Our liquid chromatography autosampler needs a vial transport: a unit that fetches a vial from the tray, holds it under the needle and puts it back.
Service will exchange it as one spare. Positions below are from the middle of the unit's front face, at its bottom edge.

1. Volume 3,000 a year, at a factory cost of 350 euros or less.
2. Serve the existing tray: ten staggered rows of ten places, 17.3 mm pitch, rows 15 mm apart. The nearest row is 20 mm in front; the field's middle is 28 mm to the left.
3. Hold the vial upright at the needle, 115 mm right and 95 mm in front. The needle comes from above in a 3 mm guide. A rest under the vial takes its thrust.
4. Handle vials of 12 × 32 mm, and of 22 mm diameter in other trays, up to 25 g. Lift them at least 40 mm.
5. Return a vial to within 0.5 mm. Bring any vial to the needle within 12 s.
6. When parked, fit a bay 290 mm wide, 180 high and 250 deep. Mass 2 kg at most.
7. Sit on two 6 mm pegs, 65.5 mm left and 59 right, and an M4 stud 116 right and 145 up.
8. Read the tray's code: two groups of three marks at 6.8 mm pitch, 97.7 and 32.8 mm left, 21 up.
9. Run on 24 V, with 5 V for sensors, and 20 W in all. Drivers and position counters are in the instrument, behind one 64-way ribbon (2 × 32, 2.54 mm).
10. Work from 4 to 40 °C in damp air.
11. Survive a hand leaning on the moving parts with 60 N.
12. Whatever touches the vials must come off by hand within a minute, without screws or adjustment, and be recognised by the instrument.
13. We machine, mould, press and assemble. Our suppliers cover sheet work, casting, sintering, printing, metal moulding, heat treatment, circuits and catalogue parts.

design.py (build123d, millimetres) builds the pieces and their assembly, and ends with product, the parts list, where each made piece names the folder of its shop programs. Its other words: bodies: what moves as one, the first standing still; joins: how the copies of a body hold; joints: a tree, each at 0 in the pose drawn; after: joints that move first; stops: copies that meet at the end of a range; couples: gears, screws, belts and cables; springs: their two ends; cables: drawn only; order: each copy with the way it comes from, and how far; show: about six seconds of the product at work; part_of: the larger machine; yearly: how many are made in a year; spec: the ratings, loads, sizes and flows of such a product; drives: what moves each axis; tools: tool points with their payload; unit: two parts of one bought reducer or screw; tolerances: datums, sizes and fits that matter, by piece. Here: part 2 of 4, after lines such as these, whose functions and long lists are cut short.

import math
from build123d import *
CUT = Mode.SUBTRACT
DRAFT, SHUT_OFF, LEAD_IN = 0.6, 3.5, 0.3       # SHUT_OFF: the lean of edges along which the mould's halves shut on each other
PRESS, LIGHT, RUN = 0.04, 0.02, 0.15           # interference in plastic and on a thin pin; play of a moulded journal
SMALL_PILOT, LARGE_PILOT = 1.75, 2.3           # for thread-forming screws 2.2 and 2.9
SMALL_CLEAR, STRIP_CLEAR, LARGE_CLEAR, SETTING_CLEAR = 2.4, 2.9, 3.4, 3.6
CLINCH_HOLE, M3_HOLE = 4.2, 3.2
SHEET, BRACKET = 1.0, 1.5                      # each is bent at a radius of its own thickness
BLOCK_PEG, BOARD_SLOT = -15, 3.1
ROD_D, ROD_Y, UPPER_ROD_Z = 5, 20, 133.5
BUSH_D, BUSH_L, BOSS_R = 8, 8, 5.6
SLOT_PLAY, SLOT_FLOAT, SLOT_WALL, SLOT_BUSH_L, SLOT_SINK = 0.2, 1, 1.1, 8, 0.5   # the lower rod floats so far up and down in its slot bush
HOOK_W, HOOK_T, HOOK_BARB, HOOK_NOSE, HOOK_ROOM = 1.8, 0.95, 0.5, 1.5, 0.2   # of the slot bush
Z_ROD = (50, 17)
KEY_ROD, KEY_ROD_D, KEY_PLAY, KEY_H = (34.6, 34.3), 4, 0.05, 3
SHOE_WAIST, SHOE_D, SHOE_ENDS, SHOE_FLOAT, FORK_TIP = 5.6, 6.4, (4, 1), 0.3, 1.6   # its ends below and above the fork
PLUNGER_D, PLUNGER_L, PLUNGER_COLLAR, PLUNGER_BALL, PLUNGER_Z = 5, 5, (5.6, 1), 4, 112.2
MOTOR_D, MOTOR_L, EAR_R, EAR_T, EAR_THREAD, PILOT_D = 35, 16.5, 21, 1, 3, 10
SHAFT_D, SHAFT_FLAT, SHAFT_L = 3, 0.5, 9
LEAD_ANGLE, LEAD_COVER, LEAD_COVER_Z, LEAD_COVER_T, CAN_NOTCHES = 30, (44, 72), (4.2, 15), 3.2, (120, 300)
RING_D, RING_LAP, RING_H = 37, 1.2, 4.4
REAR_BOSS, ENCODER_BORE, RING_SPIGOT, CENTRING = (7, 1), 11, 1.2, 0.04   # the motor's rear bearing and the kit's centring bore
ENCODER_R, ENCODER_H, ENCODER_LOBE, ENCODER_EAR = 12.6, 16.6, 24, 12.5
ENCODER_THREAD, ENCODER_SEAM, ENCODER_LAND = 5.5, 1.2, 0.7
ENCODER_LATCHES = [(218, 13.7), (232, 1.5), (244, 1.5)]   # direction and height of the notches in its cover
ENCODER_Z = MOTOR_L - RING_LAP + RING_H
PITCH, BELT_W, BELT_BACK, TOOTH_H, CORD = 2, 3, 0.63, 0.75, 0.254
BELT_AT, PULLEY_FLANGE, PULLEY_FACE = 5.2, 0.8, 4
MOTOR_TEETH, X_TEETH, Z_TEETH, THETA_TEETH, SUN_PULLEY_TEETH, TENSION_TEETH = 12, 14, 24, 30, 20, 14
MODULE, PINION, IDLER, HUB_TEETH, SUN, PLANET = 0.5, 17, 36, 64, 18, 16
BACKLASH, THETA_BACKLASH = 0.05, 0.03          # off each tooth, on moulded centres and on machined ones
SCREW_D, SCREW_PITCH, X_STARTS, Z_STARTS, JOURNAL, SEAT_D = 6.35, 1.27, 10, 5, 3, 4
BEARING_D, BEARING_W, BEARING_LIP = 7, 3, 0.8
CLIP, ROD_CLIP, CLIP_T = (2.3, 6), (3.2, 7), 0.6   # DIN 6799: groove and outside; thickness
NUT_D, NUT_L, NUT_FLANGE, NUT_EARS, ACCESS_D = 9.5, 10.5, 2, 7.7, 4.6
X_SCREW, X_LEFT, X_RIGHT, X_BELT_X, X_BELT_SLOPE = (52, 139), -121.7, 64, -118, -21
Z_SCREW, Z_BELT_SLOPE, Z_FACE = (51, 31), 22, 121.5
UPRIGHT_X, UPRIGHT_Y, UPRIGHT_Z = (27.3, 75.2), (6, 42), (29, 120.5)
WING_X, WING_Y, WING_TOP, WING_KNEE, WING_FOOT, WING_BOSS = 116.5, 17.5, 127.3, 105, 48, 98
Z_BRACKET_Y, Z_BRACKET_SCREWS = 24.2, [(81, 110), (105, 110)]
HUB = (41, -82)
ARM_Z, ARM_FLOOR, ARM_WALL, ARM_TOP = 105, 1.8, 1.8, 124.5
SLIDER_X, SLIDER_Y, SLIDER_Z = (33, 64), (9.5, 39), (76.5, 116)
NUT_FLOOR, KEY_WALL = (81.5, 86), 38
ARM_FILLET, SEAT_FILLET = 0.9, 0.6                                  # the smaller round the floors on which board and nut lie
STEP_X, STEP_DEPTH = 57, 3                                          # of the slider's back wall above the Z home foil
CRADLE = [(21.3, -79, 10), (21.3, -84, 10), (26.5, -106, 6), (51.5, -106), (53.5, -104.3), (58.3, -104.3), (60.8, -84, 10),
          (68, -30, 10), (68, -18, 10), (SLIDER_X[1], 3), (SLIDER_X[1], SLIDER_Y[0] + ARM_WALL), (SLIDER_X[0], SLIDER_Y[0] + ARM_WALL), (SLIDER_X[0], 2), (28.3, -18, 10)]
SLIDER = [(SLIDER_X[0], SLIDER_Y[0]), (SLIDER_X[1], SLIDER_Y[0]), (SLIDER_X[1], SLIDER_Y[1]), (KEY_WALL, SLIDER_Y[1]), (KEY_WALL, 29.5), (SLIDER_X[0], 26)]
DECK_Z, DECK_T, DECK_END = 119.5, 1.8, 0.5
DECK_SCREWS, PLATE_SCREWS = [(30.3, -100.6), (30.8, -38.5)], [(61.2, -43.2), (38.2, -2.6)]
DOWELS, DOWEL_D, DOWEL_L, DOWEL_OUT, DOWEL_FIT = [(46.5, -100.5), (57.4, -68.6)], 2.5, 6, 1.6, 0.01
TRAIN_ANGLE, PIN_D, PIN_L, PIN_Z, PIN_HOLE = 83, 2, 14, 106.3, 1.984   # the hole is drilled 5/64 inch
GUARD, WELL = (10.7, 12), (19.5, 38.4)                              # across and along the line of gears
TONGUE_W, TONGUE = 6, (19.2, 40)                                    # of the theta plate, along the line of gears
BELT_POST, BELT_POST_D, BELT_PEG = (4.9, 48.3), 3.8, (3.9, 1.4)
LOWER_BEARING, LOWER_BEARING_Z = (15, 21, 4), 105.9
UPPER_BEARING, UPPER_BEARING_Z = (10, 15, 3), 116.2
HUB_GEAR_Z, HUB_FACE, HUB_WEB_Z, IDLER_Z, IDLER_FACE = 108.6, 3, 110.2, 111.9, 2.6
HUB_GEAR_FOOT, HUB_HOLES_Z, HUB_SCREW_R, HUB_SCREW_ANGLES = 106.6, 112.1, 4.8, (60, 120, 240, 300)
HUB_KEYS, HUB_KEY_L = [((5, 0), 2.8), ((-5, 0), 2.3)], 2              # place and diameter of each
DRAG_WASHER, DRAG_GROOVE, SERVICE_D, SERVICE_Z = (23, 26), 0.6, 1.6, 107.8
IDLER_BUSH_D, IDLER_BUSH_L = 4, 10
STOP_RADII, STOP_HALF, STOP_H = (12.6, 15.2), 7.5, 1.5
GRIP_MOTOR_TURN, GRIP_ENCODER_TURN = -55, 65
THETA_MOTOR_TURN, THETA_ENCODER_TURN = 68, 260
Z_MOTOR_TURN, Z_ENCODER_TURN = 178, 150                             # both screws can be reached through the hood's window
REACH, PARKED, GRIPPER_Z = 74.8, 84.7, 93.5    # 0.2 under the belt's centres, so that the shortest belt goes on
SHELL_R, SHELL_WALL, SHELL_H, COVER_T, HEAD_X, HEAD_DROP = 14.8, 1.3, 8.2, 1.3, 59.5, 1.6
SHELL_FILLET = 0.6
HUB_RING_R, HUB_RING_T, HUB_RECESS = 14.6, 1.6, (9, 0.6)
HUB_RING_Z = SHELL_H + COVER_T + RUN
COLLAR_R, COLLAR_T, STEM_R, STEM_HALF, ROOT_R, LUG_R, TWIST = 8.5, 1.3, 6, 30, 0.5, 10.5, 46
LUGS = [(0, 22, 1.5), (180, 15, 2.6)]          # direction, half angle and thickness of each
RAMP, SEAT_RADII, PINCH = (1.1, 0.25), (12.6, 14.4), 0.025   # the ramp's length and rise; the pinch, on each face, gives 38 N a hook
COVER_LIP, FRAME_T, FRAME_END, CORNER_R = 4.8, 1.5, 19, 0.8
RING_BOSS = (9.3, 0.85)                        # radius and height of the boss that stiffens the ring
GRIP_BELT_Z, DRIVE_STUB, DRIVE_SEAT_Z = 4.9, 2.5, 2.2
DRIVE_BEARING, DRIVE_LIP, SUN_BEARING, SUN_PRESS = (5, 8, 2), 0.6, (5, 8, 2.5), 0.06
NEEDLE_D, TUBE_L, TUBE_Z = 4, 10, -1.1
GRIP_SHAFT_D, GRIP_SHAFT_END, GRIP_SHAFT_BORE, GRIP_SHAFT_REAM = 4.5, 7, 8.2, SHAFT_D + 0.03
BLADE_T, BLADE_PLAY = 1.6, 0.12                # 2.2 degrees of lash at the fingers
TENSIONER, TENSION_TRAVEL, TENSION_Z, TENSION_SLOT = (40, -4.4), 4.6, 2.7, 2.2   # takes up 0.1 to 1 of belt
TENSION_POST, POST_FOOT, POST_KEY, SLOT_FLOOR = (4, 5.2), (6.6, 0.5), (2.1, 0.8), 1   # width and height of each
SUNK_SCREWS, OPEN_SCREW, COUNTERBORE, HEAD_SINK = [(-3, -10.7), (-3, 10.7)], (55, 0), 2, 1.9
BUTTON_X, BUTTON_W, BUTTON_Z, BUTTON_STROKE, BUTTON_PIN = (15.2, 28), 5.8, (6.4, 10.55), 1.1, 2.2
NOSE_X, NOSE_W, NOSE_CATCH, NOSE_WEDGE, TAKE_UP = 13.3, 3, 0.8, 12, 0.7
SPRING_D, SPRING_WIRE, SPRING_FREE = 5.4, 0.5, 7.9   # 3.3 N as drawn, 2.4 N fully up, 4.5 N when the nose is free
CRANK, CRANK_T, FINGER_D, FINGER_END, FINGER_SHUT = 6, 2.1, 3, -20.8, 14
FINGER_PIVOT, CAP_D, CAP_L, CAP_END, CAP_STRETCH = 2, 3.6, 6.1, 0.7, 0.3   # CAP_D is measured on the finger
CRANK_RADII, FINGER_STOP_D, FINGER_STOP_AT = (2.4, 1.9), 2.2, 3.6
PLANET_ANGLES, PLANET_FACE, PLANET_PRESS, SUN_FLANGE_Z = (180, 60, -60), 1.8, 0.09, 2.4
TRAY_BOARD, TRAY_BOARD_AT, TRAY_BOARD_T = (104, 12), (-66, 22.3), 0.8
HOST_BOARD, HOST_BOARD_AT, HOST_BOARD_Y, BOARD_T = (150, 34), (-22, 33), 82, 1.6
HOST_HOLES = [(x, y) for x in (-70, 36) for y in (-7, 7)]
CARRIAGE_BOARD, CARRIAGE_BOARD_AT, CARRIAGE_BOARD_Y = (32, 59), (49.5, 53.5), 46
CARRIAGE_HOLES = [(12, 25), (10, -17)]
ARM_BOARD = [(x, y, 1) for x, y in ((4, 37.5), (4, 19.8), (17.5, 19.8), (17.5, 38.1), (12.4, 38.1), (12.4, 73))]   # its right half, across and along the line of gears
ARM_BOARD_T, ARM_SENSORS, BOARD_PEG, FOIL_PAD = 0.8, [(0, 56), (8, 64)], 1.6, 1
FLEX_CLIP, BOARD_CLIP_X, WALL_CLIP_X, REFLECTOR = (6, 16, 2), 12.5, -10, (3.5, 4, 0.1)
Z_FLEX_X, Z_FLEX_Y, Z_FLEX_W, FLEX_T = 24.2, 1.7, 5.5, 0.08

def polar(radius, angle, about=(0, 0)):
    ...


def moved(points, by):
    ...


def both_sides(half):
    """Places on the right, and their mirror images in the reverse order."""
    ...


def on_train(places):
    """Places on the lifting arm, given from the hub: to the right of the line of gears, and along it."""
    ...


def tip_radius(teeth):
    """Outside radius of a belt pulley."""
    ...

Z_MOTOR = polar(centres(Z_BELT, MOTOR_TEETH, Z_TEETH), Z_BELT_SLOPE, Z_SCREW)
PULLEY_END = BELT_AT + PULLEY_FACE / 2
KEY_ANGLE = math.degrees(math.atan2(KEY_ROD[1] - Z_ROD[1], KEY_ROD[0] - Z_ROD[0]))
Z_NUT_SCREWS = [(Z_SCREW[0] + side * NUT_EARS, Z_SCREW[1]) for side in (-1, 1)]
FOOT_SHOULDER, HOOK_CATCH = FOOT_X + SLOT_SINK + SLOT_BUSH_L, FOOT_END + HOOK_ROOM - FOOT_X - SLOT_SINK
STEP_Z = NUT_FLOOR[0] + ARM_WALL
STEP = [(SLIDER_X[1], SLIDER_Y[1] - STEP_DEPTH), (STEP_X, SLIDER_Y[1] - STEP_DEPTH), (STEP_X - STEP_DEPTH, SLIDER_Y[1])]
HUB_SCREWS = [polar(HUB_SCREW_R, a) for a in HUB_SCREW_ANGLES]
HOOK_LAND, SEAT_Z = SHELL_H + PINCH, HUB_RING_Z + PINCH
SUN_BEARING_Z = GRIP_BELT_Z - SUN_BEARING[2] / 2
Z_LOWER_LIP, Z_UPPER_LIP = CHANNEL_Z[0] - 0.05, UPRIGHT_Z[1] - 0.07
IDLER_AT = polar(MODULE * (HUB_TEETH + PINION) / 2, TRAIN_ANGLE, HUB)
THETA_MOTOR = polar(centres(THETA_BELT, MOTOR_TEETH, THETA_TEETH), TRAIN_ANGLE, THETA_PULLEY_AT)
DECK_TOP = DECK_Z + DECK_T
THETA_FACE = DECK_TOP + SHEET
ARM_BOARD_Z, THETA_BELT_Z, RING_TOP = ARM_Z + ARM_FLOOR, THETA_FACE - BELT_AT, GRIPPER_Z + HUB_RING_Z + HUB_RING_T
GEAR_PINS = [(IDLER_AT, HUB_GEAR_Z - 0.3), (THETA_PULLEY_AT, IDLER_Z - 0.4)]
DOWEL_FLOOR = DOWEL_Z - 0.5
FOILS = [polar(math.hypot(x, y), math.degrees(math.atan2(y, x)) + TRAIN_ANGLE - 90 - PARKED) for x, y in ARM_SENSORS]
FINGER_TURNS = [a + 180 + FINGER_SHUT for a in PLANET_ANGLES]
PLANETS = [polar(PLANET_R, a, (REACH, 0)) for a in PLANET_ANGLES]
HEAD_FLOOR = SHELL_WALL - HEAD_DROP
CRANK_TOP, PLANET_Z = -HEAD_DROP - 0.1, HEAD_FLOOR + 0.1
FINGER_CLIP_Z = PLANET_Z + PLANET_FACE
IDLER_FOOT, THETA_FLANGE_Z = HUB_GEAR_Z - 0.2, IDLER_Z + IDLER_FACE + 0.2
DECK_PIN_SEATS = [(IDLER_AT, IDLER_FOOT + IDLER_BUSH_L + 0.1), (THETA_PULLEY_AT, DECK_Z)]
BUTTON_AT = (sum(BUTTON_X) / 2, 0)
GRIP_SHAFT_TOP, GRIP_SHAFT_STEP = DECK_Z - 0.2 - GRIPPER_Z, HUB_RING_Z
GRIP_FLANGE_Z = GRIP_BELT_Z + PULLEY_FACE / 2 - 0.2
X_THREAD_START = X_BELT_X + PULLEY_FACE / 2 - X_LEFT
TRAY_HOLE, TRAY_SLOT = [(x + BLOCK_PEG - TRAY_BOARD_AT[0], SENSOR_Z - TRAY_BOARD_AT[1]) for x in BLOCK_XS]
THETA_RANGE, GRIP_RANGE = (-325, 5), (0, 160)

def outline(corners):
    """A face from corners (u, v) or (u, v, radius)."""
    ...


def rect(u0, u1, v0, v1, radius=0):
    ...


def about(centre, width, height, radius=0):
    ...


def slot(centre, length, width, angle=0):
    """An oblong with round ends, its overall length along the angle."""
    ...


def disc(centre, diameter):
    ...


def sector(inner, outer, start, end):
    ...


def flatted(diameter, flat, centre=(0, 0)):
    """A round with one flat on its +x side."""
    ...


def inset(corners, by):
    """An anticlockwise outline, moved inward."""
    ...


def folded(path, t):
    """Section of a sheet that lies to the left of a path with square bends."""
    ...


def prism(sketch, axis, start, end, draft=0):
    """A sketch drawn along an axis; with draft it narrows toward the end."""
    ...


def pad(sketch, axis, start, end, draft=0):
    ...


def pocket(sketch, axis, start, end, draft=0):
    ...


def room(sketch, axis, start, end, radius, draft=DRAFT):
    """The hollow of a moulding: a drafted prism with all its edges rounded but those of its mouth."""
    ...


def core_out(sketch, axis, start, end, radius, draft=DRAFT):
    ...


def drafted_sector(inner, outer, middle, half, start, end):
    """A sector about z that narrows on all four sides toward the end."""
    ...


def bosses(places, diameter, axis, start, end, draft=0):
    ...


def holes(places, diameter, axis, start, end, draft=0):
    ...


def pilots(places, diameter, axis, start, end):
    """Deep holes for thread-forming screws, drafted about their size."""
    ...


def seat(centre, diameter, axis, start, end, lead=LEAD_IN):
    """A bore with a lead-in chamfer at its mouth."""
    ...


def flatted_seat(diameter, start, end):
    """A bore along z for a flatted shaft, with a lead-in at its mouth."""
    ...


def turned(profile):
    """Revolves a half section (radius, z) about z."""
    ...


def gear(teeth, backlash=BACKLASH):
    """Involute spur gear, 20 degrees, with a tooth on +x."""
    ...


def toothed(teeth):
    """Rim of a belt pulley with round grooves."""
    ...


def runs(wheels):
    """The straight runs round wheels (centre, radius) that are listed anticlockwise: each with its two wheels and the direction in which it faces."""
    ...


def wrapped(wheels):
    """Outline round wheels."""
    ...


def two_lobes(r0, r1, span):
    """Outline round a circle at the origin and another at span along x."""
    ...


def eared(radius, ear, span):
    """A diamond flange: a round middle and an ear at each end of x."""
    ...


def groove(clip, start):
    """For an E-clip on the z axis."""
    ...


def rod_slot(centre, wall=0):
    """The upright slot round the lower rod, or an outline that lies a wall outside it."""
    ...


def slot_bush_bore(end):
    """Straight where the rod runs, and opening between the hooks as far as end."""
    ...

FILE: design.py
def make_slot_bush():
    """Keeps the carriage from swinging about the upper rod, and leaves the lower rod free in height, so the two rods cannot bind. The arm's weight holds it on its front flank.
    Its hooks snap behind the carriage's foot, and the rod then locks them."""
    flank, tip = (ROD_D + SLOT_PLAY) / 2, HOOK_CATCH + HOOK_NOSE
    back, barb = flank + HOOK_T, flank + HOOK_T + HOOK_BARB
    hook = [(flank, SLOT_BUSH_L), (back, SLOT_BUSH_L), (back, HOOK_CATCH), (barb, HOOK_CATCH), (barb, HOOK_CATCH + LEAD_IN), (back, tip), (flank, tip)]
    with BuildPart() as bush:
        pad(rod_slot((0, 0), SLOT_WALL), "z", 0, SLOT_BUSH_L)
        for side in (-1, 1):
            pad([(side * x, z) for x, z in hook], "y", -HOOK_W / 2, HOOK_W / 2)
        add(slot_bush_bore(tip), mode=CUT)
    return bush.part


def make_z_motor_bracket():
    """The motor slides in its slots to tension the belt; the fork keeps the screw's upper bearing in its seat."""
    (x, y), (u, v), top, reach = Z_MOTOR, Z_SCREW, Z_FACE + BRACKET, Z_BRACKET_Y + 7
    x0, x1 = UPRIGHT_X[1] + 1, WING_X - 4
    with BuildPart() as bracket:
        pad(folded([(reach, top), (Z_BRACKET_Y, top), (Z_BRACKET_Y, Z_BRACKET_SCREWS[0][1] - 4.5)], BRACKET), "x", x0, x1)
        pad([(x0, reach), (x1, reach), (x1 + 2.5, y - 6), (x1 + 2.5, y + 6, 4), (x + 6, y + 12, 4), (x - 23, y + 9, 4), (u - 7, v + 9, 3), (u - 7, v - 2, 1), (x0 - 2, v - 2, 1), (x0 - 2, reach)], "z", Z_FACE, top)
        pocket(slot((u, v - 3), 11.8, 5.8, 90), "z", Z_FACE, top)
        pocket(slot(Z_MOTOR, PILOT_D + 2.4, PILOT_D + 0.4, Z_BELT_SLOPE), "z", Z_FACE, top)
        for side in (-1, 1):
            pocket(slot(polar(side * EAR_R, Z_MOTOR_TURN, Z_MOTOR), LARGE_CLEAR + 2, LARGE_CLEAR, Z_BELT_SLOPE), "z", Z_FACE, top)
        holes(Z_BRACKET_SCREWS, SMALL_CLEAR + 0.2, "y", Z_BRACKET_Y, Z_BRACKET_Y + BRACKET)
    return bracket.part


# Lifting arm

def stop_angles():
    """The ends of the rib that the hub gear's lug meets; the lug stands over the gripper arm."""
    return PARKED + THETA_RANGE[1] + STOP_HALF, PARKED + THETA_RANGE[0] + 360 - STOP_HALF


def slider_step():
    """What is taken off the slider's rear corner above the foil, so that Z home sees black plastic only from 4 away.
    Its two edges lean, and with them the faces on which the core shuts in the cavity."""
    (right, y), knee, (x, rear) = STEP
    out = STEP_DEPTH + 2
    recess = [(x - out, rear + out), knee, (right + out, y), (right + out, rear + out)]
    heel = [(x, rear + STEP_DEPTH), (x, y - STEP_DEPTH), (right - STEP_DEPTH, y - STEP_DEPTH), (right + STEP_DEPTH, rear), (right + STEP_DEPTH, rear + STEP_DEPTH)]
    return prism(recess, "z", SLIDER_Z[1], STEP_Z, DRAFT) & prism(heel, "z", SLIDER_Z[1], STEP_Z, SHUT_OFF)

def make_lift_arm(stock=0):
    """stock: what is left in the bore of the bushes, the key fork and the bearing seat for the mill; the moulding has no pin holes and no cross holes."""
    floor, (bottom, top) = ARM_Z + ARM_FLOOR, SLIDER_Z
    _, outside, width = LOWER_BEARING
    with BuildPart() as arm:
        pad(CRADLE, "z", ARM_Z, ARM_TOP, DRAFT)
        pocket([(DECK_END, ARM_TOP), (DECK_END + 4, top), (SLIDER_Y[1], top), (SLIDER_Y[1], ARM_TOP)], "x", 0, 80)
        pad(SLIDER, "z", ARM_Z, top, DRAFT)
        pad(SLIDER, "z", ARM_Z, bottom, DRAFT)
        # the cradle's floor runs into the slider's face with a radius
        face, r = SLIDER_Y[0] + 0.02, ARM_FILLET
        pad([(face - r, ARM_Z), (face, ARM_Z, r), (face, ARM_Z - r), (face + r, ARM_Z - r), (face + r, floor), (face - r, floor)], "x", SLIDER_X[0] + 0.3, SLIDER_X[1] - 0.3)
        pad(rect(41.3, 43.3, SLIDER_Y[0] - 1, SLIDER_Y[0] + 1), "z", ARM_Z, bottom, DRAFT)
        core_out(inset(CRADLE, ARM_WALL), "z", ARM_TOP, floor, SEAT_FILLET)
        # slider: cored from above and below, with a tube for the bushes and a floor for the nut
        add(slider_step(), mode=CUT)
        core_out(inset(SLIDER[:2] + STEP + SLIDER[3:], ARM_WALL), "z", top, NUT_FLOOR[1], ARM_FILLET)
        core_out(inset(SLIDER, ARM_WALL - 0.2), "z", bottom, NUT_FLOOR[0], SEAT_FILLET)
        bosses([Z_ROD], 12.6, "z", NUT_FLOOR[1], top, DRAFT)
        bosses([Z_ROD], 12.4, "z", NUT_FLOOR[0], bottom, DRAFT)
        for mouth, root in zip(SLIDER_Z, NUT_FLOOR):
            pad(rect(Z_ROD[0] - 4.6, Z_ROD[0] + 4.6, SLIDER_Y[0] + 0.6, Z_ROD[1] - 3), "z", root, mouth, DRAFT)
        for mouth in SLIDER_Z:
            holes([Z_ROD], BUSH_D - PRESS - stock / 2, "z", mouth, (bottom + top) / 2, DRAFT if stock else 0)
            holes([Z_ROD], BUSH_D + 0.6, "z", mouth, mouth + math.copysign(0.6, ARM_Z - mouth), 45)
        holes([Z_SCREW], NUT_D + 0.7, "z", *NUT_FLOOR, DRAFT)
        holes(Z_NUT_SCREWS, SMALL_PILOT, "z", *NUT_FLOOR)
        # fork for the key rod's shoe, and the wall for the plunger that keeps the shoe on its left flank
        fork = outline(moved(rect(-3.6, 4, -7, 3.6), KEY_ROD)) - outline(slot(polar(FORK_TIP + 3, KEY_ANGLE, KEY_ROD), 20, 6, KEY_ANGLE + 90))
        pad(fork, "z", ARM_Z, ARM_Z + KEY_H)
        gap = SHOE_WAIST + KEY_PLAY - stock
        pocket(slot(polar(3 - SHOE_FLOAT, KEY_ANGLE, KEY_ROD), gap + 6, gap, KEY_ANGLE), "z", ARM_Z, ARM_Z + KEY_H)
        pad(rect(KEY_WALL + 1, KEY_WALL + 3.4, KEY_ROD[1] - 4.2, SLIDER_Y[1] - 1), "z", NUT_FLOOR[1], top, DRAFT)
        # rib across the neck, and the tab that the Z flex is stuck to
        pad([(-6, floor), (SLIDER_Y[0] + 1, floor), (SLIDER_Y[0] + 1, top - 0.5), (0, top - 0.5)], "x", 54.6, 56.2)
        pad(rect(Z_FLEX_X - Z_FLEX_W / 2, SLIDER_X[0] + 1, Z_FLEX_Y + 0.2, Z_FLEX_Y + 2), "z", ARM_Z, floor + 3, DRAFT)
        # theta bearing, groove of the drag washer, stop rib, bosses of the gear pins, deck posts
        bosses([HUB], outside + 3.4, "z", floor, LOWER_BEARING_Z + width)
        add(prism(sector(outside / 2 + 1, STOP_RADII[1] + 0.2, *stop_angles()), "z", floor, HUB_GEAR_Z - 0.3).moved(Pos(*HUB)))
        seat(HUB, outside - PRESS - stock, "z", LOWER_BEARING_Z + width, LOWER_BEARING_Z, 0.3 + stock / 2)
        holes([HUB], outside - 1.8, "z", ARM_Z, floor)
        pocket(disc(HUB, DRAG_WASHER[1] + 0.4) - disc(HUB, DRAG_WASHER[0] - 0.4), "z", ARM_Z, ARM_Z + DRAG_GROOVE)
        for (place, height), d in zip(GEAR_PINS, (5.4, 4.6)):
            bosses([place], d, "z", floor, height, DRAFT)
        bosses(DECK_SCREWS + PLATE_SCREWS, 4.9, "z", floor, DECK_Z, DRAFT)
        for post, toward in zip(DECK_SCREWS + PLATE_SCREWS, (225, 180, 0)):
            add(prism(slot(polar(4, toward, post), 12.8, 4.8, toward), "z", floor, DECK_Z, DRAFT) & prism(inset(CRADLE, ARM_WALL / 2), "z", floor, DECK_Z))
        # the deck's two dowels stand before and behind the hub
        for post, toward in zip(DOWELS, (270, TRAIN_ANGLE - 90)):
            add(prism(slot(polar(3, toward, post), 10.7, 4.7, toward), "z", floor, DECK_Z, DRAFT) & prism(inset(CRADLE, ARM_WALL / 2), "z", floor, DECK_Z))
        pilots(DECK_SCREWS + PLATE_SCREWS, SMALL_PILOT, "z", DECK_Z, floor + 3)
        # two posts locate the board and hold the theta belt's loop level and open for the motor's pulley
        bosses(on_train(both_sides([BELT_POST])), BELT_POST_D, "z", floor, THETA_BELT_Z - BELT_W / 2 - 0.2, DRAFT)
        bosses(on_train(both_sides([(BELT_PEG[0], BELT_POST[1])])), BELT_PEG[1], "z", THETA_BELT_Z - BELT_W / 2 - 0.2, THETA_BELT_Z + 1)
        # sensor windows and the flex cable's notch
        for place in ARM_SENSORS:
            pocket(on_train(about(place, 6, 6, 1)), "z", ARM_Z, floor)
        pocket(rect(SLIDER_X[0] - 3, SLIDER_X[0] + 4, DECK_END + 0.5, DECK_END + 6.5), "z", ARM_TOP, floor + 3, DRAFT)
        if not stock:
            for place, height in GEAR_PINS:
                seat(place, PIN_HOLE, "z", height, PIN_Z, 0.2)
            for place in DOWELS:
                seat(place, DOWEL_D - LIGHT, "z", DECK_Z, DOWEL_FLOOR, 0.2)
            holes([(KEY_ROD[1], PLUNGER_Z)], PLUNGER_D - PRESS, "x", KEY_WALL - 1, KEY_WALL + PLUNGER_L)
            # a pin put in here stands in the stop lug's way, and holds the hub while the gripper arm is changed
            holes([(HUB[1], SERVICE_Z)], SERVICE_D, "x", CRADLE[0][0] - 1, CRADLE[0][0] + ARM_WALL + 1)
    return arm.part


def make_deck(stock=0):
    """Lid of the gear train: it carries both motors and the hub's upper bearing, whose seat is moulded with stock, like the motor's pilot. Both are bored in one set-up
    with the holes for the dowels and the gear pins. The plugs stand in two open wells, walled off from the gears."""
    _, outside, width = UPPER_BEARING
    with BuildPart() as deck:
        pad(inset(CRADLE, ARM_WALL + 0.25), "z", DECK_Z, DECK_TOP)
        pocket(rect(0, 80, DECK_END, 20), "z", DECK_Z, DECK_TOP)
        bosses([HUB], outside + 3.2, "z", DECK_Z, UPPER_BEARING_Z, DRAFT)
        seat(HUB, outside - PRESS - stock, "z", UPPER_BEARING_Z, UPPER_BEARING_Z + width, 0.3 + stock / 2)
        holes([HUB], outside - 1.6, "z", UPPER_BEARING_Z, DECK_Z)
        holes([HUB], PILOT_D + CENTRING - stock, "z", DECK_Z, DECK_TOP)
        holes([polar(side * EAR_R, GRIP_MOTOR_TURN, HUB) for side in (-1, 1)], M3_HOLE, "z", DECK_Z, DECK_TOP)
        bosses([IDLER_AT], 4.6, "z", DECK_Z, IDLER_FOOT + IDLER_BUSH_L + 0.1)
        if not stock:
            # the gear pins' holes go through, so that the longest pin of ISO 2338 leaves the deck on its posts
            for place, mouth in DECK_PIN_SEATS:
                seat(place, PIN_D + 0.05, "z", mouth, DECK_TOP, 0.2)
            for place in DOWELS:
                seat(place, DOWEL_D + DOWEL_FIT, "z", DECK_Z, DECK_TOP, 0.2)
        holes(DECK_SCREWS + PLATE_SCREWS, SMALL_CLEAR, "z", DECK_Z, DECK_TOP)
        pocket(slot(THETA_MOTOR, 15, 12, TRAIN_ANGLE), "z", DECK_Z, DECK_TOP)
        for side in (-1, 1):
            pocket(slot(polar(side * EAR_R, THETA_MOTOR_TURN, THETA_MOTOR), 8.4, 6.2, TRAIN_ANGLE), "z", DECK_Z, DECK_TOP)
        for side in (-1, 1):
            pocket(on_train(rect(side * GUARD[1], side * 2 * GUARD[1], *WELL, 1)), "z", DECK_Z, DECK_TOP)
            pad(on_train(rect(*sorted(side * across for across in GUARD), *WELL)), "z", DECK_Z, ARM_BOARD_Z + ARM_BOARD_T + 1, DRAFT)
    return deck.part


def make_key_shoe():
    """Slides on the key rod with its whole bore; its waist floats in the lift's fork toward the Z rod, so the two rods cannot bind. z = 0 is the fork's underside."""
    bore, waist, r, (below, above) = (KEY_ROD_D + KEY_PLAY) / 2, SHOE_WAIST / 2, SHOE_D / 2, SHOE_ENDS
    low, high, top = -KEY_PLAY, KEY_H + KEY_PLAY, KEY_H + above
    with BuildPart() as shoe:
        turned([(bore, -below), (r, -below), (r, low), (waist, low), (waist, high), (r, high), (r, top), (bore + LEAD_IN, top), (bore, top - LEAD_IN)])
    return shoe.part


def make_theta_plate():
    """Slides on the deck to tension the theta belt; its tongue lies over both gear pins and keeps them in."""
    with BuildPart() as plate:
        pad([(34.2, -48, 2), (63.6, -46.8, 2), (65.2, -28, 10), (62.2, -1.5, 2), (35.4, 1.2, 2), (32.8, -22, 10)], "z", DECK_TOP, THETA_FACE)
        pad(on_train(rect(-TONGUE_W / 2, TONGUE_W / 2, *TONGUE, 2)), "z", DECK_TOP, THETA_FACE)
        holes([THETA_MOTOR], PILOT_D + 0.2, "z", DECK_TOP, THETA_FACE)
        holes([polar(side * EAR_R, THETA_MOTOR_TURN, THETA_MOTOR) for side in (-1, 1)], M3_HOLE, "z", DECK_TOP, THETA_FACE)
        for place in PLATE_SCREWS:
            pocket(slot(place, SMALL_CLEAR + 2, SMALL_CLEAR, TRAIN_ANGLE), "z", DECK_TOP, THETA_FACE)
    return plate.part


def make_pulley(teeth, bore, mouth, over=0, under=0):
    """Its belt runs at z = 0 and its flange is on top, with a hub over or under it; the shaft enters from above (mouth 1) or below (-1)."""
    top, r = PULLEY_FACE / 2, tip_radius(teeth)
    ends = top + PULLEY_FLANGE + over, -top - under
    with BuildPart() as pulley:
        pad(toothed(teeth), "z", -top, top)
        revolve(Plane.XZ * outline([(r - 0.4, -top), (r + 0.1, -top), (r + 0.1, 0.5 - top)]), Axis.Z, mode=CUT)
        bosses([(0, 0)], 2 * r + 1.7, "z", top, top + PULLEY_FLANGE)
        if teeth >= Z_TEETH:
            pocket(disc((0, 0), 2 * r - 4.4) - disc((0, 0), bore + 3.4), "z", -top, top - 1.2)
        if over:
            bosses([(0, 0)], bore + 1.6, "z", top, ends[0])
        if under:
            bosses([(0, 0)], bore + 2, "z", -top, ends[1], DRAFT)
        flatted_seat(bore - PRESS, *ends[::mouth])
    return pulley.part


def make_motor_pulley():
    return make_pulley(MOTOR_TEETH, SHAFT_D, 1)


def make_x_pulley():
    """It stands between the screw's shoulder and the bearing's inner ring."""
    return make_pulley(X_TEETH, SEAT_D, -1, over=X_BELT_X - PULLEY_FACE / 2 - PULLEY_FLANGE - X_LEFT)


def make_z_pulley():
    """It stands between the bearing's inner ring and its clip."""
    return make_pulley(Z_TEETH, JOURNAL, -1, under=Z_FACE + BELT_AT - PULLEY_FACE / 2 - Z_UPPER_LIP - BEARING_LIP)


def make_theta_pulley():
    """Belt pulley and first pinion of the theta train."""
    flange, top = THETA_FLANGE_Z, DECK_Z - 0.6
    with BuildPart() as wheel:
        pad(gear(PINION, THETA_BACKLASH), "z", IDLER_Z - 0.3, flange)
        bosses([(0, 0)], 2 * tip_radius(THETA_TEETH) + 1.7, "z", flange, flange + PULLEY_FLANGE)
        pad(toothed(THETA_TEETH), "z", flange + PULLEY_FLANGE, top)
        pocket(disc((0, 0), 2 * tip_radius(THETA_TEETH) - 4.4) - disc((0, 0), 5), "z", top - 2.8, top)
        bosses([(0, 0)], 4.6, "z", top, DECK_Z - 0.2)
        seat((0, 0), PIN_D + RUN / 2, "z", IDLER_Z - 0.3, DECK_Z, 0.2)
    return wheel.part


def make_theta_idler():
    """Wheel and second pinion of the theta train."""
    with BuildPart() as wheel:
        pad(gear(PINION, THETA_BACKLASH), "z", IDLER_FOOT, IDLER_Z)
        pad(gear(IDLER, THETA_BACKLASH), "z", IDLER_Z, IDLER_Z + IDLER_FACE)
        seat((0, 0), IDLER_BUSH_D - LIGHT, "z", IDLER_Z + IDLER_FACE, IDLER_FOOT, 0.2)
    return wheel.part


def make_hub_gear(stock=0):
    """The hollow theta spindle, its journals moulded with stock: the lower is pressed in, the upper slips in; its x is the gripper's."""
    lower, upper = (LOWER_BEARING[0] + PRESS) / 2, (UPPER_BEARING[0] - LIGHT) / 2
    shoulder, web_top, top = LOWER_BEARING_Z + LOWER_BEARING[2], HUB_GEAR_Z + HUB_FACE, UPPER_BEARING_Z + UPPER_BEARING[2]
    root, tip, crown = stock / 2, stock / 4, HUB_HOLES_Z + 1.2
    with BuildPart() as hub:
        pad(gear(HUB_TEETH, THETA_BACKLASH), "z", HUB_GEAR_Z, web_top)
        holes([(0, 0)], 2 * STOP_RADII[0], "z", HUB_GEAR_Z, HUB_WEB_Z)
        turned([(0, HUB_GEAR_FOOT), (lower - LEAD_IN, HUB_GEAR_FOOT), (lower + tip, HUB_GEAR_FOOT + LEAD_IN + tip), (lower + root, shoulder), (8.3, shoulder), (8.3, web_top),
                (7.4, web_top), (7.3, crown), (5.85, crown), (5.75, UPPER_BEARING_Z), (upper + root, UPPER_BEARING_Z), (upper + tip, top - LEAD_IN - tip), (upper - LEAD_IN, top), (0, top)])
        pad(sector(*STOP_RADII, -STOP_HALF, STOP_HALF), "z", HUB_GEAR_Z, HUB_GEAR_Z - STOP_H)
        holes([(0, 0)], GRIP_SHAFT_D + 0.9, "z", top, HUB_GEAR_FOOT, DRAFT)
        pilots(HUB_SCREWS, SMALL_PILOT, "z", HUB_GEAR_FOOT, HUB_HOLES_Z)
        # the ring's two keys are unequal, so it goes on one way only
        for place, d in HUB_KEYS:
            holes([place], d, "z", HUB_GEAR_FOOT, HUB_HOLES_Z, DRAFT)
    return hub.part


def wedge_y(z):
    """The sloping flank that the button's nose and the ring's notch share."""
    return 0.25 - NOSE_W / 2 + (z - HUB_RING_Z) * math.tan(math.radians(NOSE_WEDGE))


def make_hub_ring(stock=0):
    """The pale ring. The gripper arm twists onto its two unequal hooks, which pinch the cover against the ring's face.
    Face, round root and hooks' lands are turned in one cut; with stock, it is as moulded."""
    top, race, foot, face = HUB_RING_Z + HUB_RING_T, LOWER_BEARING_Z - GRIPPER_Z, HUB_GEAR_FOOT - GRIPPER_Z, HUB_RING_Z - stock / 2
    inner, spigot, bore, collar = COLLAR_R - COLLAR_T, LOWER_BEARING[0] / 2 - 0.05, GRIP_SHAFT_D / 2 + 0.3, HOOK_LAND + ROOT_R
    with BuildPart() as ring:
        turned([(bore, HUB_RING_Z), (inner, HUB_RING_Z), (inner, collar), (COLLAR_R + ROOT_R, collar), (COLLAR_R + ROOT_R, face), (HUB_RING_R, face), (HUB_RING_R, top),
                (RING_BOSS[0], top), (RING_BOSS[0], top + RING_BOSS[1]), (COLLAR_R - 0.1, top + RING_BOSS[1]), (COLLAR_R - 0.1, race), (spigot, race), (spigot, foot - 0.2), (spigot - 0.2, foot), (bore, foot)])
        for a, half, thickness in LUGS:
            pad(sector(STEM_R, COLLAR_R, a - STEM_HALF, a + STEM_HALF), "z", HUB_RING_Z, SHELL_H - FRAME_T)
            add(drafted_sector(STEM_R + 0.1, LUG_R, a, half, HUB_RING_Z, SHELL_H - thickness))
        if not stock:
            cut = [(COLLAR_R, HOOK_LAND, ROOT_R), (HUB_RING_R + 1, HOOK_LAND), (HUB_RING_R + 1, HUB_RING_Z), (COLLAR_R, HUB_RING_Z, ROOT_R)]
            revolve(Plane.XZ * outline(cut), Axis.Z, mode=CUT)
        pocket([(wedge_y(face), face), (NOSE_W / 2 + 0.2, face), (NOSE_W / 2 + 0.2, top), (wedge_y(top), top)], "x", NOSE_X - 0.2, HUB_RING_R + 1)
        # keys and sunk screws
        for place, d in HUB_KEYS:
            bosses([place], d + PRESS, "z", foot, foot + HUB_KEY_L, DRAFT)
            bosses([place], d - 0.06, "z", foot + HUB_KEY_L, foot + HUB_KEY_L + LEAD_IN, 45)
        pocket(about((0, 0), *(2 * (v + 2.2) for v in HUB_SCREWS[0]), 2.2), "z", HUB_RING_Z, HUB_RING_Z + HEAD_SINK)
        holes(HUB_SCREWS, SMALL_CLEAR, "z", HUB_RING_Z, foot)
    return ring.part


def make_grip_shaft():
    """Bonded on the gripper motor's flatted shaft; its blade slips into the slot of the gripper's pulley."""
    r, bore, floor = GRIP_SHAFT_D / 2, GRIP_SHAFT_REAM / 2, GRIP_SHAFT_TOP - GRIP_SHAFT_BORE
    with BuildPart() as shaft:
        turned([(0, GRIP_SHAFT_END), (r - 0.4, GRIP_SHAFT_END), (r, GRIP_SHAFT_END + 0.4), (r, GRIP_SHAFT_TOP),
                (bore + 0.2, GRIP_SHAFT_TOP), (bore, GRIP_SHAFT_TOP - 0.2), (bore, floor), (0, floor - 0.9)])
        for side in (-1, 1):
            pocket(rect(side * BLADE_T / 2, side * GRIP_SHAFT_D, -r, r), "z", GRIP_SHAFT_END, GRIP_SHAFT_STEP)
    return shaft.part


def make_encoder_ring():
    """Its hub sits on the motor's rear bearing and stands in the encoder's centring bore, so the optics lie within 0.1 of the shaft; the skirt only takes the bond."""
    r, skirt, bore, spigot = RING_D / 2, MOTOR_D / 2 + RUN, (REAR_BOSS[0] + CENTRING) / 2, (ENCODER_BORE - CENTRING) / 2
    web, foot, top = RING_H - 1.3, RING_LAP + 0.1, RING_H + RING_SPIGOT
    with BuildPart() as ring:
        turned([(bore, web), (skirt - 0.9, web), (skirt - 0.9, RING_LAP), (skirt, RING_LAP), (skirt, 0), (r + 0.05, 0), (r - 0.05, RING_H, 0.4), (bore, RING_H)])
        turned([(bore, foot + 0.2), (bore + 0.2, foot), (bore + 1.3, foot), (bore + 1.3, web), (spigot, web), (spigot, top - LEAD_IN), (spigot - LEAD_IN, top), (bore, top)])
        holes([(0, side * ENCODER_EAR) for side in (-1, 1)], SMALL_CLEAR, "z", 0, RING_H)
    return ring.part


# Gripper

def finger_stops():
    """Where the flanks of the cranks come to lie when the fingers are shut and when they are wide open."""
    flank = math.degrees(math.acos((CRANK_RADII[0] - CRANK_RADII[1]) / CRANK))
    sides = [(pivot, turn + end + side * flank, side) for pivot, turn in zip(PLANETS, FINGER_TURNS) for end, side in zip(GRIP_RANGE, (-1, 1))]
    return [polar(FINGER_STOP_AT, out - 90 * side, polar(CRANK_RADII[0] + FINGER_STOP_D / 2, out, pivot)) for pivot, out, side in sides]


def tension_slot(width):
    return slot(TENSIONER, TENSION_TRAVEL + width, width, 90)


def make_gripper_shell():
    inside, guide = SHELL_R - SHELL_WALL, BUTTON_Z[0] - BUTTON_STROKE
    with BuildPart() as shell:
        pad(two_lobes(SHELL_R, SHELL_R, REACH), "z", SHELL_H, -HEAD_DROP, DRAFT)
        pocket(rect(-20, HEAD_X, -20, 20), "z", -HEAD_DROP, 0)
        fillet(shell.faces().filter_by(Plane.XY).sort_by(Axis.Z)[1].edges().filter_by(lambda e: e.center().X < HEAD_X - 1), 1)
        core_out(two_lobes(inside, inside + 0.1, REACH), "z", SHELL_H, SHELL_WALL, SHELL_FILLET)
        core_out(disc((REACH, 0), 2 * inside), "z", SHELL_WALL + SHELL_FILLET, HEAD_FLOOR, SHELL_FILLET / 2, 0)   # the smaller radius clears the planets' teeth
        # journals
        bosses([(0, 0)], HUB_RECESS[0] + 2.4, "z", SHELL_WALL, DRIVE_SEAT_Z)
        holes([(0, 0)], HUB_RECESS[0], "z", 0, HUB_RECESS[1])
        seat((0, 0), DRIVE_STUB + RUN / 2, "z", DRIVE_SEAT_Z, 0, 0.2)
        seat((REACH, 0), SUN_BEARING[0] + LIGHT, "z", HEAD_FLOOR, TUBE_Z, 0.2)
        holes([(REACH, 0)], NEEDLE_D, "z", -HEAD_DROP, 0)
        holes(PLANETS, FINGER_D + RUN, "z", -HEAD_DROP, 0)
        # the fingers are timed and homed on these stops
        bosses(finger_stops(), FINGER_STOP_D, "z", -HEAD_DROP, CRANK_TOP - CRANK_T + 0.2)
        # with the arm closed, the belt's tensioner is drawn out by a gauge of 1 N on its screw, which gives about 5 N a run, and clamped; its key runs in the slot
        length = TENSION_TRAVEL + POST_FOOT[0]
        pad(about(TENSIONER, 7, length + 2.4, 2), "z", SHELL_WALL, TENSION_Z)
        pocket(tension_slot(4.4), "z", 0, TENSION_Z - SLOT_FLOOR)
        pocket(about(TENSIONER, TENSION_SLOT, length), "z", TENSION_Z - SLOT_FLOOR, TENSION_Z)
        # guide of the release button
        bosses([BUTTON_AT], 4.2, "z", SHELL_WALL, guide, DRAFT)
        holes([BUTTON_AT], BUTTON_PIN + RUN / 2, "z", guide, 0, DRAFT)
        # screws of the cover
        bosses(SUNK_SCREWS, 6.8, "z", SHELL_WALL, COUNTERBORE + 1.2)
        holes(SUNK_SCREWS, 4.6, "z", 0, COUNTERBORE)
        bosses([OPEN_SCREW], 5, "z", SHELL_WALL, COUNTERBORE)
        holes([*SUNK_SCREWS, OPEN_SCREW], SMALL_CLEAR, "z", 0, SHELL_H / 2)
    return shell.part

def make_gripper_cover(stock=0):
    """stock: twice what is left on the seat for the mill, which cuts it to height from the hooks' ledges."""
    top, rim, frame = SHELL_H + COVER_T, SHELL_R - SHELL_WALL - 0.15, SHELL_H - FRAME_T
    bore, entry, (_, bearing, _) = COLLAR_R + 0.05, LUG_R + 0.3, DRIVE_BEARING
    with BuildPart() as cover:
        pad(two_lobes(SHELL_R, SHELL_R, REACH), "z", SHELL_H, top)
        chamfer(cover.faces().sort_by(Axis.Z)[-1].edges(), 0.3)
        # a deep lip, and a frame round the front hook, carry the hooks' pull
        lip = prism(two_lobes(rim, rim, REACH), "z", SHELL_H, SHELL_H - COVER_LIP, DRAFT)
        add(lip - room(two_lobes(rim - SHELL_WALL + 0.05, rim - SHELL_WALL + 0.05, REACH), "z", SHELL_H - COVER_LIP, SHELL_H, SHELL_FILLET))
        pad(outline(rect(0, FRAME_END, 0.5 - rim, rim - 0.5)) - disc((0, 0), 2 * entry), "z", SHELL_H, frame)
        # bayonet: the seat that lies on the ring, a groove for the collar, and for each hook an entry and a ramp; two bridges stop the twist and carry the pulley's bearing
        turned(rect(*SEAT_RADII, top, SEAT_Z + stock / 2))
        seat((0, 0), 2 * bore, "z", top, SHELL_H)
        bosses([(0, 0)], 2 * (STEM_R - RUN), "z", SHELL_H, top)
        for (a, half, _), (_, following, _) in zip(LUGS, LUGS[::-1]):
            start, end, stop = a + TWIST - half - 1.5, a + TWIST + half + 1.5, a + 180 - following
            mouth = sector(COLLAR_R - 1, entry, start, end)
            pocket(mouth.fillet_2d(CORNER_R, mouth.vertices().sort_by_distance((0, 0, 0))[2:]), "z", SHELL_H, top)
            add(prism([(-RAMP[0], SHELL_H), (RAMP[0], SHELL_H), (RAMP[0], SHELL_H + 2 * RAMP[1])], "x", COLLAR_R - 1, entry - 0.1).moved(Rot(0, 0, start)), mode=CUT)
            root = Plane.XZ * outline([(bore, SHELL_H), (bore + ROOT_R, SHELL_H), (bore, SHELL_H + ROOT_R)])
            revolve(root.moved(Rot(0, 0, a - half)), Axis.Z, start - a + half, mode=CUT)
            pad(sector(bore + 0.1, rim - 0.5, end, stop), "z", SHELL_H, frame)
            pad(sector(bearing / 2 + 0.8, bore + 0.1, a + TWIST + STEM_HALF + 2, a + 180 - STEM_HALF - 2), "z", SHELL_H, frame)
        seat((0, 0), bearing - PRESS, "z", SHELL_H, top, 0.15)
        pocket(button_outline(RUN), "z", frame, top + 1)
        pocket(about((BUTTON_X[0], 0), 2 * (BUTTON_X[0] - NOSE_X - 0.7), BUTTON_W + 2 * RUN, CORNER_R / 2), "z", frame, SHELL_H)
        # screws
        bosses(SUNK_SCREWS, 4.4, "z", SHELL_H, COUNTERBORE + 1.2, DRAFT)
        bosses([OPEN_SCREW], 4.8, "z", SHELL_H, COUNTERBORE, DRAFT)
        holes(SUNK_SCREWS, SMALL_PILOT, "z", 0, top)
        holes([OPEN_SCREW], SMALL_PILOT, "z", 0, SHELL_H)
        # bearings of the fingers, and the seat of the tube that carries the sun and lets the needle through
        bosses(PLANETS, 4.4, "z", SHELL_H, SHELL_H - 1.2)
        for place in PLANETS:
            seat(place, FINGER_PIVOT + 0.1, "z", SHELL_H - 1.2, SHELL_H + 0.2, 0.2)
        bosses([(REACH, 0)], SUN_BEARING[1] - 0.6, "z", SHELL_H, SHELL_H - 1.2)
        seat((REACH, 0), SUN_BEARING[0] + LIGHT, "z", SHELL_H - 1.2, TUBE_Z + TUBE_L + 0.1)
        holes([(REACH, 0)], NEEDLE_D, "z", SHELL_H, top)
        # pads bring both foils to 1 from their sensors
        for place in FOILS:
            pad(about(place, REFLECTOR[0] + 0.6, REFLECTOR[1] + 0.6), "z", top, top + FOIL_PAD)
    return cover.part


def button_outline(play):
    """The nose's +y flank has no play: its wedge presses it against the cover."""
    (x0, x1), w, n = BUTTON_X, BUTTON_W / 2 + play, NOSE_W / 2
    return [(NOSE_X - play, -n - play, CORNER_R / 2), (x0 - play, -n - play), (x0 - play, -w), (x1 + play, -w, 1), (x1 + play, w, 1), (x0 - play, w), (x0 - play, n), (NOSE_X - play, n, CORNER_R / 2)]


def make_release_button():
    """Its nose wedges in the pale ring's notch and keeps the bayonet on its stops. It can rise 0.7 further, which takes up 0.15 of play,
    before its shoulders and its tail meet the cover."""
    (bottom, top), nose, tail = BUTTON_Z, HUB_RING_Z + NOSE_CATCH, SHELL_H - TAKE_UP
    with BuildPart() as button:
        pad(button_outline(0), "z", bottom, top, DRAFT)
        pocket([(wedge_y(SHELL_H), SHELL_H), (wedge_y(top), top), (-NOSE_W, top), (-NOSE_W, SHELL_H)], "x", NOSE_X - 1, BUTTON_X[0] + 0.05)
        pocket(rect(NOSE_X - 1, BUTTON_X[0] + 0.05, -NOSE_W, NOSE_W), "z", nose, top)
        pad(rect(NOSE_X + 0.7 + RUN, BUTTON_X[0] + 1, 0.05 - BUTTON_W / 2, BUTTON_W / 2 - 0.05), "z", bottom, tail)
        pad(rect(BUTTON_X[1] - 1, BUTTON_X[1] + 1.6, -2, 2), "z", bottom, tail)
        bosses([BUTTON_AT], BUTTON_PIN, "z", bottom, 0, DRAFT)
        for k in range(4):
            pocket(about((BUTTON_X[1] - 1.6 - 1.9 * k, 0), 1, 2 * BUTTON_W), "z", top - 0.4, top)
    return button.part


def make_button_spring():
    with BuildPart() as spring:
        bosses([(0, 0)], SPRING_D, "z", 0, BUTTON_Z[0] - SHELL_WALL)
        holes([(0, 0)], SPRING_D - 2 * SPRING_WIRE, "z", 0, BUTTON_Z[0])
    return spring.part


def make_grip_pulley():
    """Runs in a ball bearing in the cover and on a thin stub in the shell, so it stays in place when the arm is off. The bearing's inner ring backs the two halves of its slot."""
    flange, top, journal = GRIP_FLANGE_Z + PULLEY_FLANGE, SHELL_H + COVER_T - 0.1, DRIVE_BEARING[0] - LIGHT
    half, floor = (BLADE_T + BLADE_PLAY) / 2, GRIP_SHAFT_END - 0.2
    with BuildPart() as pulley:
        bosses([(0, 0)], DRIVE_STUB, "z", HUB_RECESS[1], DRIVE_SEAT_Z + 0.1)
        chamfer(pulley.faces().sort_by(Axis.Z)[0].edges(), 0.2)
        pad(toothed(MOTOR_TEETH), "z", DRIVE_SEAT_Z + 0.1, GRIP_FLANGE_Z)
        bosses([(0, 0)], 2 * tip_radius(MOTOR_TEETH) + 1.7, "z", GRIP_FLANGE_Z, flange - 0.1)
        bosses([(0, 0)], journal + 0.9, "z", flange - 0.1, SHELL_H - DRIVE_LIP)
        bosses([(0, 0)], journal, "z", flange, top)
        chamfer(pulley.faces().sort_by(Axis.Z)[-1].edges(), 0.2)
        pocket(both_sides([(half, floor), (half, top - 0.4), (half + 0.4, top)]), "y", -journal / 2, journal / 2)
        holes([(0, 0)], 2 * half - 0.1, "z", floor, DRIVE_SEAT_Z + 1.2, DRAFT)
    return pulley.part


def make_tension_post():
    """The nut of the tensioner's screw: its foot is clamped on the shell, and the two halves of its key keep it from turning in the slot."""
    (post, top), (foot, shoulder), (key, depth) = TENSION_POST, POST_FOOT, POST_KEY
    with BuildPart() as nut:
        turned([(0, -depth), (foot / 2, -depth), (foot / 2, shoulder), (post / 2, shoulder), (post / 2, top - LEAD_IN), (post / 2 - LEAD_IN, top), (0, top)])
        for side in (-1, 1):
            pocket(rect(side * key / 2, side * foot, -foot, foot), "z", -depth, 0)
        holes([(0, 0)], SMALL_CLEAR, "z", -depth, 0)
        holes([(0, 0)], 2, "z", 0, top)
    return nut.part


def make_tension_pulley():
    """Turns on its post inside the gripper's belt, on the run that is slack when the fingers grip."""
    post, length = TENSION_POST
    with BuildPart() as pulley:
        pad(toothed(TENSION_TEETH), "z", 0, length - POST_FOOT[1] - 0.3)
        seat((0, 0), post + RUN, "z", 0, length, 0.2)
    return pulley.part


def make_sun_gear():
    """Turns on the needle's tube, on a ball bearing that lies in the belt's plane and takes all its pull."""
    flange, (tube, bearing, width), top = SUN_FLANGE_Z, SUN_BEARING, SHELL_H - 0.1
    with BuildPart() as sun:
        pad(gear(SUN), "z", PLANET_Z, flange)
        bosses([(0, 0)], 2 * (tip_radius(SUN_PULLEY_TEETH) + BELT_BACK), "z", flange, flange + PULLEY_FLANGE)
        pad(toothed(SUN_PULLEY_TEETH), "z", flange + PULLEY_FLANGE, SHELL_H - 1.4)
        bosses([(0, 0)], bearing + 2.4, "z", SHELL_H - 1.4, top)
        bore = [(0, PLANET_Z), ((tube + RUN) / 2, PLANET_Z), ((tube + RUN) / 2, SUN_BEARING_Z - 0.3), (bearing / 2 - 0.5, SUN_BEARING_Z - 0.3), (bearing / 2 - 0.5, SUN_BEARING_Z),
                ((bearing - SUN_PRESS) / 2, SUN_BEARING_Z), ((bearing - SUN_PRESS) / 2, SUN_BEARING_Z + width), (bearing / 2 + 0.2, top), (0, top)]
        revolve(Plane.XZ * outline(bore), Axis.Z, mode=CUT)
    return sun.part


def make_planet():
    with BuildPart() as planet:
        pad(gear(PLANET), "z", 0, PLANET_FACE)
        flatted_seat(FINGER_D - PLANET_PRESS, 0, PLANET_FACE)
    return planet.part


def make_finger():
    """Shaft, crank and pin in one; the pin lies on +x."""
    under, seat_top = CRANK_TOP - CRANK_T, FINGER_CLIP_Z + CLIP_T + 1
    with BuildPart() as finger:
        pad(two_lobes(*CRANK_RADII, CRANK), "z", under, CRANK_TOP)
        bosses([(0, 0)], FINGER_D, "z", CRANK_TOP, PLANET_Z)
        pad(flatted(FINGER_D, SHAFT_FLAT), "z", PLANET_Z, seat_top)
        groove(CLIP, FINGER_CLIP_Z)
        bosses([(0, 0)], FINGER_PIVOT - 0.04, "z", seat_top, SHELL_H)
        bosses([(CRANK, 0)], FINGER_D + 0.2, "z", under, FINGER_END, DRAFT)
    return finger.part


def make_finger_cap():
    """As moulded. Its bore is stretched by a tenth on the finger, and its outside then grows to CAP_D."""
    pin = (FINGER_D + 0.2) / 2 - (CRANK_TOP - CRANK_T - FINGER_END) * math.tan(math.radians(DRAFT))
    tip = pin - CAP_STRETCH / 2
    mouth = tip + (CAP_L - CAP_END) * math.tan(math.radians(DRAFT))
    r = math.sqrt(CAP_D**2 / 4 - pin**2 + tip**2)   # the silicone keeps its volume
    with BuildPart() as cap:
        turned([(0, -CAP_END), (r, -CAP_END, 0.4), (r, CAP_L - CAP_END, 0.2), (mouth, CAP_L - CAP_END), (tip, 0), (0, 0)])
    return cap.part


# Boards

def make_board(corners, thickness, places, diameter):
    with BuildPart() as board:
        pad(corners, "z", 0, thickness)
        holes(places, diameter, "z", 0, thickness)
    return board.part


def make_tray_board():
    """A hole for the left block's peg and a slot for the right one's."""
    with BuildPart() as board:
        add(make_board(about((0, 0), *TRAY_BOARD, 1), TRAY_BOARD_T, [TRAY_HOLE], BOARD_PEG + 0.1))
        pocket(slot(TRAY_SLOT, BOARD_SLOT, BOARD_PEG + 0.1), "z", 0, TRAY_BOARD_T)
    return board.part


def make_host_board():
    return make_board(about((0, 0), *HOST_BOARD, 1), BOARD_T, HOST_HOLES, M3_HOLE)


def make_carriage_board():
    return make_board(about((0, 0), *CARRIAGE_BOARD, 1), BOARD_T, CARRIAGE_HOLES, SMALL_CLEAR)


def make_arm_board():
    """Its two legs reach into the wells beside the gears."""
    return make_board(both_sides(ARM_BOARD), ARM_BOARD_T, both_sides([BELT_POST]), BELT_POST_D + 0.2)


# Bought parts

def make_motor_stator():
    r, seam, (boss, rise) = MOTOR_D / 2, EAR_T + (MOTOR_L - EAR_T) / 2 + 2, REAR_BOSS
    with BuildPart() as stator:
        turned([(0, -1.5), (PILOT_D / 2, -1.5), (PILOT_D / 2, EAR_T), (r, EAR_T), (r, seam - 0.2), (r - 0.3, seam), (r, seam + 0.2), (r, MOTOR_L - 0.3), (r - 0.3, MOTOR_L),
                (boss / 2, MOTOR_L), (boss / 2, MOTOR_L + rise), (0, MOTOR_L + rise)])
        for a in CAN_NOTCHES:
            pocket(sector(r - 0.6, r + 1, a - 4, a + 4), "z", seam - 1, seam + 1)
        pad(eared(r - 0.5, 3, EAR_R), "z", 0, EAR_T)
        ears = [(side * EAR_R, 0) for side in (-1, 1)]
        bosses(ears, 4.4, "z", EAR_T, EAR_THREAD)
        holes(ears, 3, "z", 0, EAR_THREAD)
        holes([(0, 0)], 17, "z", 1.5, MOTOR_L - 1.5)
        holes([(0, 0)], SHAFT_D + 0.04, "z", -2, MOTOR_L + 2)
    return stator.part


def make_lead_cover():
    """Holds the four leads on the side of the can."""
    r, (low, high) = MOTOR_D / 2, LEAD_COVER_Z
    with BuildPart() as cover:
        pad(sector(r, r + LEAD_COVER_T, *LEAD_COVER), "z", low, high)
        pocket(sector(r - 1, r + LEAD_COVER_T - 0.9, LEAD_COVER[0] - 1, LEAD_COVER[1] + 1), "z", low + 1, high - 1)
    return cover.part


def make_motor_rotor():
    with BuildPart() as rotor:
        bosses([(0, 0)], SHAFT_D, "z", -SHAFT_L, ENCODER_Z + 9)
        chamfer(rotor.edges().filter_by(GeomType.CIRCLE), LEAD_IN)
        bosses([(0, 0)], 16.4, "z", 1.6, MOTOR_L - 1.6)
        pocket(rect(SHAFT_D / 2 - SHAFT_FLAT, 3, -3, 3), "z", -SHAFT_L, PULLEY_FACE / 2 + PULLEY_FLANGE - BELT_AT)
        groove(CLIP, -PULLEY_END - CLIP_T - 0.05)
    return rotor.part


def make_encoder():
    """Kit encoder; its plug is at the end of the lobe, on +x."""
    ears = [(0, side * ENCODER_EAR) for side in (-1, 1)]
    case = [(-ENCODER_R, -ENCODER_R, ENCODER_R - 0.1), (ENCODER_LOBE, -ENCODER_R, 1.5), (ENCODER_LOBE, ENCODER_R, 1.5), (-ENCODER_R, ENCODER_R, ENCODER_R - 0.1)]
    with BuildPart() as encoder:
        pad(case, "z", 0, ENCODER_H, 1)
        chamfer(encoder.faces().sort_by(Axis.Z)[-1].edges(), 0.5)
        pocket(outline(inset(case, -0.5)) - outline(inset(case, 0.3)), "z", ENCODER_SEAM, ENCODER_SEAM + 0.3)
        pad(flatted(2 * ENCODER_R - 2, 5.5).moved(Rot(0, 0, -90)), "z", ENCODER_H, ENCODER_H + ENCODER_LAND)
        bosses(ears, 4.8, "z", 0, ENCODER_H - 2.5, 1)
        pocket(rect(-3.5, 1, -ENCODER_R - 1, -ENCODER_R + 2.5), "z", ENCODER_H - 2.5, ENCODER_H)
        for a, z in ENCODER_LATCHES:
            pocket(sector(ENCODER_R - 0.8, ENCODER_R + 1, a - 2.5, a + 2.5), "z", z, z + 1.3)
        pocket(rect(ENCODER_LOBE - 4, ENCODER_LOBE + 1, -4, 4), "z", 2, 6)
        holes(ears, 2, "z", 0, ENCODER_THREAD)
        holes([(0, 0)], 19, "z", 1.5, 10)
        holes([(0, 0)], ENCODER_BORE, "z", 0, 2)
    return encoder.part


def make_code_wheel():
    with BuildPart() as wheel:
        turned([(SHAFT_D / 2 - 0.01, 1.7), (4, 1.7), (4, 6), (9, 6), (9, 6.5), (4, 6.5), (4, 9), (SHAFT_D / 2 - 0.01, 9)])
    return wheel.part


def make_belt(*pulleys):
    """Round pulleys (centre, teeth) that are listed anticlockwise; the teeth are drawn on the free runs."""
    wheels = [(centre, tip_radius(teeth)) for centre, teeth in pulleys]
    with BuildPart() as belt:
        pad(wrapped([(centre, r + BELT_BACK) for centre, r in wheels]) - wrapped(wheels), "z", -BELT_W / 2, BELT_W / 2)
        for (a, r0), (b, r1), out in runs(wheels):
            run = math.dist(polar(r0, out, a), polar(r1, out, b))
            steps = [s for s in range(0, int(run), PITCH) if math.sqrt(2 * r0) + 0.8 < s < run - math.sqrt(2 * r1) - 0.8]
            bosses([polar(s, out + 90, polar(r0 - 0.15, out, a)) for s in steps], 1.1, "z", -BELT_W / 2, BELT_W / 2)
    return belt.part


def make_motor_belt(teeth, span):
    """The motor's pulley stands at the origin, the driven one at span along x."""
    return make_belt(((0, 0), MOTOR_TEETH), ((span, 0), teeth))


def thread_section(starts):
    """Section of a rolled multi-start thread."""
    crest, step = SCREW_D / 2 - 0.02, 360 / starts
    return outline([polar(r, (k + f) * step) for k in range(starts) for r, f in ((crest, -0.12), (crest, 0.12), (crest - 0.6, 0.5))])


def make_x_lead_screw():
    """Left-handed; z = 0 is the shoulder at the pulley's end."""
    length, lead = X_RIGHT - X_LEFT, X_STARTS * SCREW_PITCH
    turns = int((length - X_THREAD_START - 3) / lead)
    end = X_THREAD_START + 1 + turns * lead
    with BuildPart() as screw:
        turned([(0, -BEARING_W), (JOURNAL / 2, -BEARING_W), (JOURNAL / 2, 0), (SEAT_D / 2, 0), (SEAT_D / 2, X_THREAD_START), (SCREW_D / 2, X_THREAD_START), (SCREW_D / 2, X_THREAD_START + 1), (0, X_THREAD_START + 1)])
        pocket(rect(SEAT_D / 2 - SHAFT_FLAT, 3, -3, 3), "z", 0, X_THREAD_START)
        turned([(0, end), (SCREW_D / 2, end), (SCREW_D / 2, length - 0.5), (SEAT_D / 2, length - 0.5), (SEAT_D / 2, length), (JOURNAL / 2, length), (JOURNAL / 2, length + BEARING_W), (0, length + BEARING_W)])
        thread = Solid.extrude_linear_with_rotation(thread_section(X_STARTS), (0, 0, 0), (0, 0, turns * lead), -360 * turns)
        add(thread.moved(Pos(0, 0, X_THREAD_START + 1)), clean=False)
    return screw.part
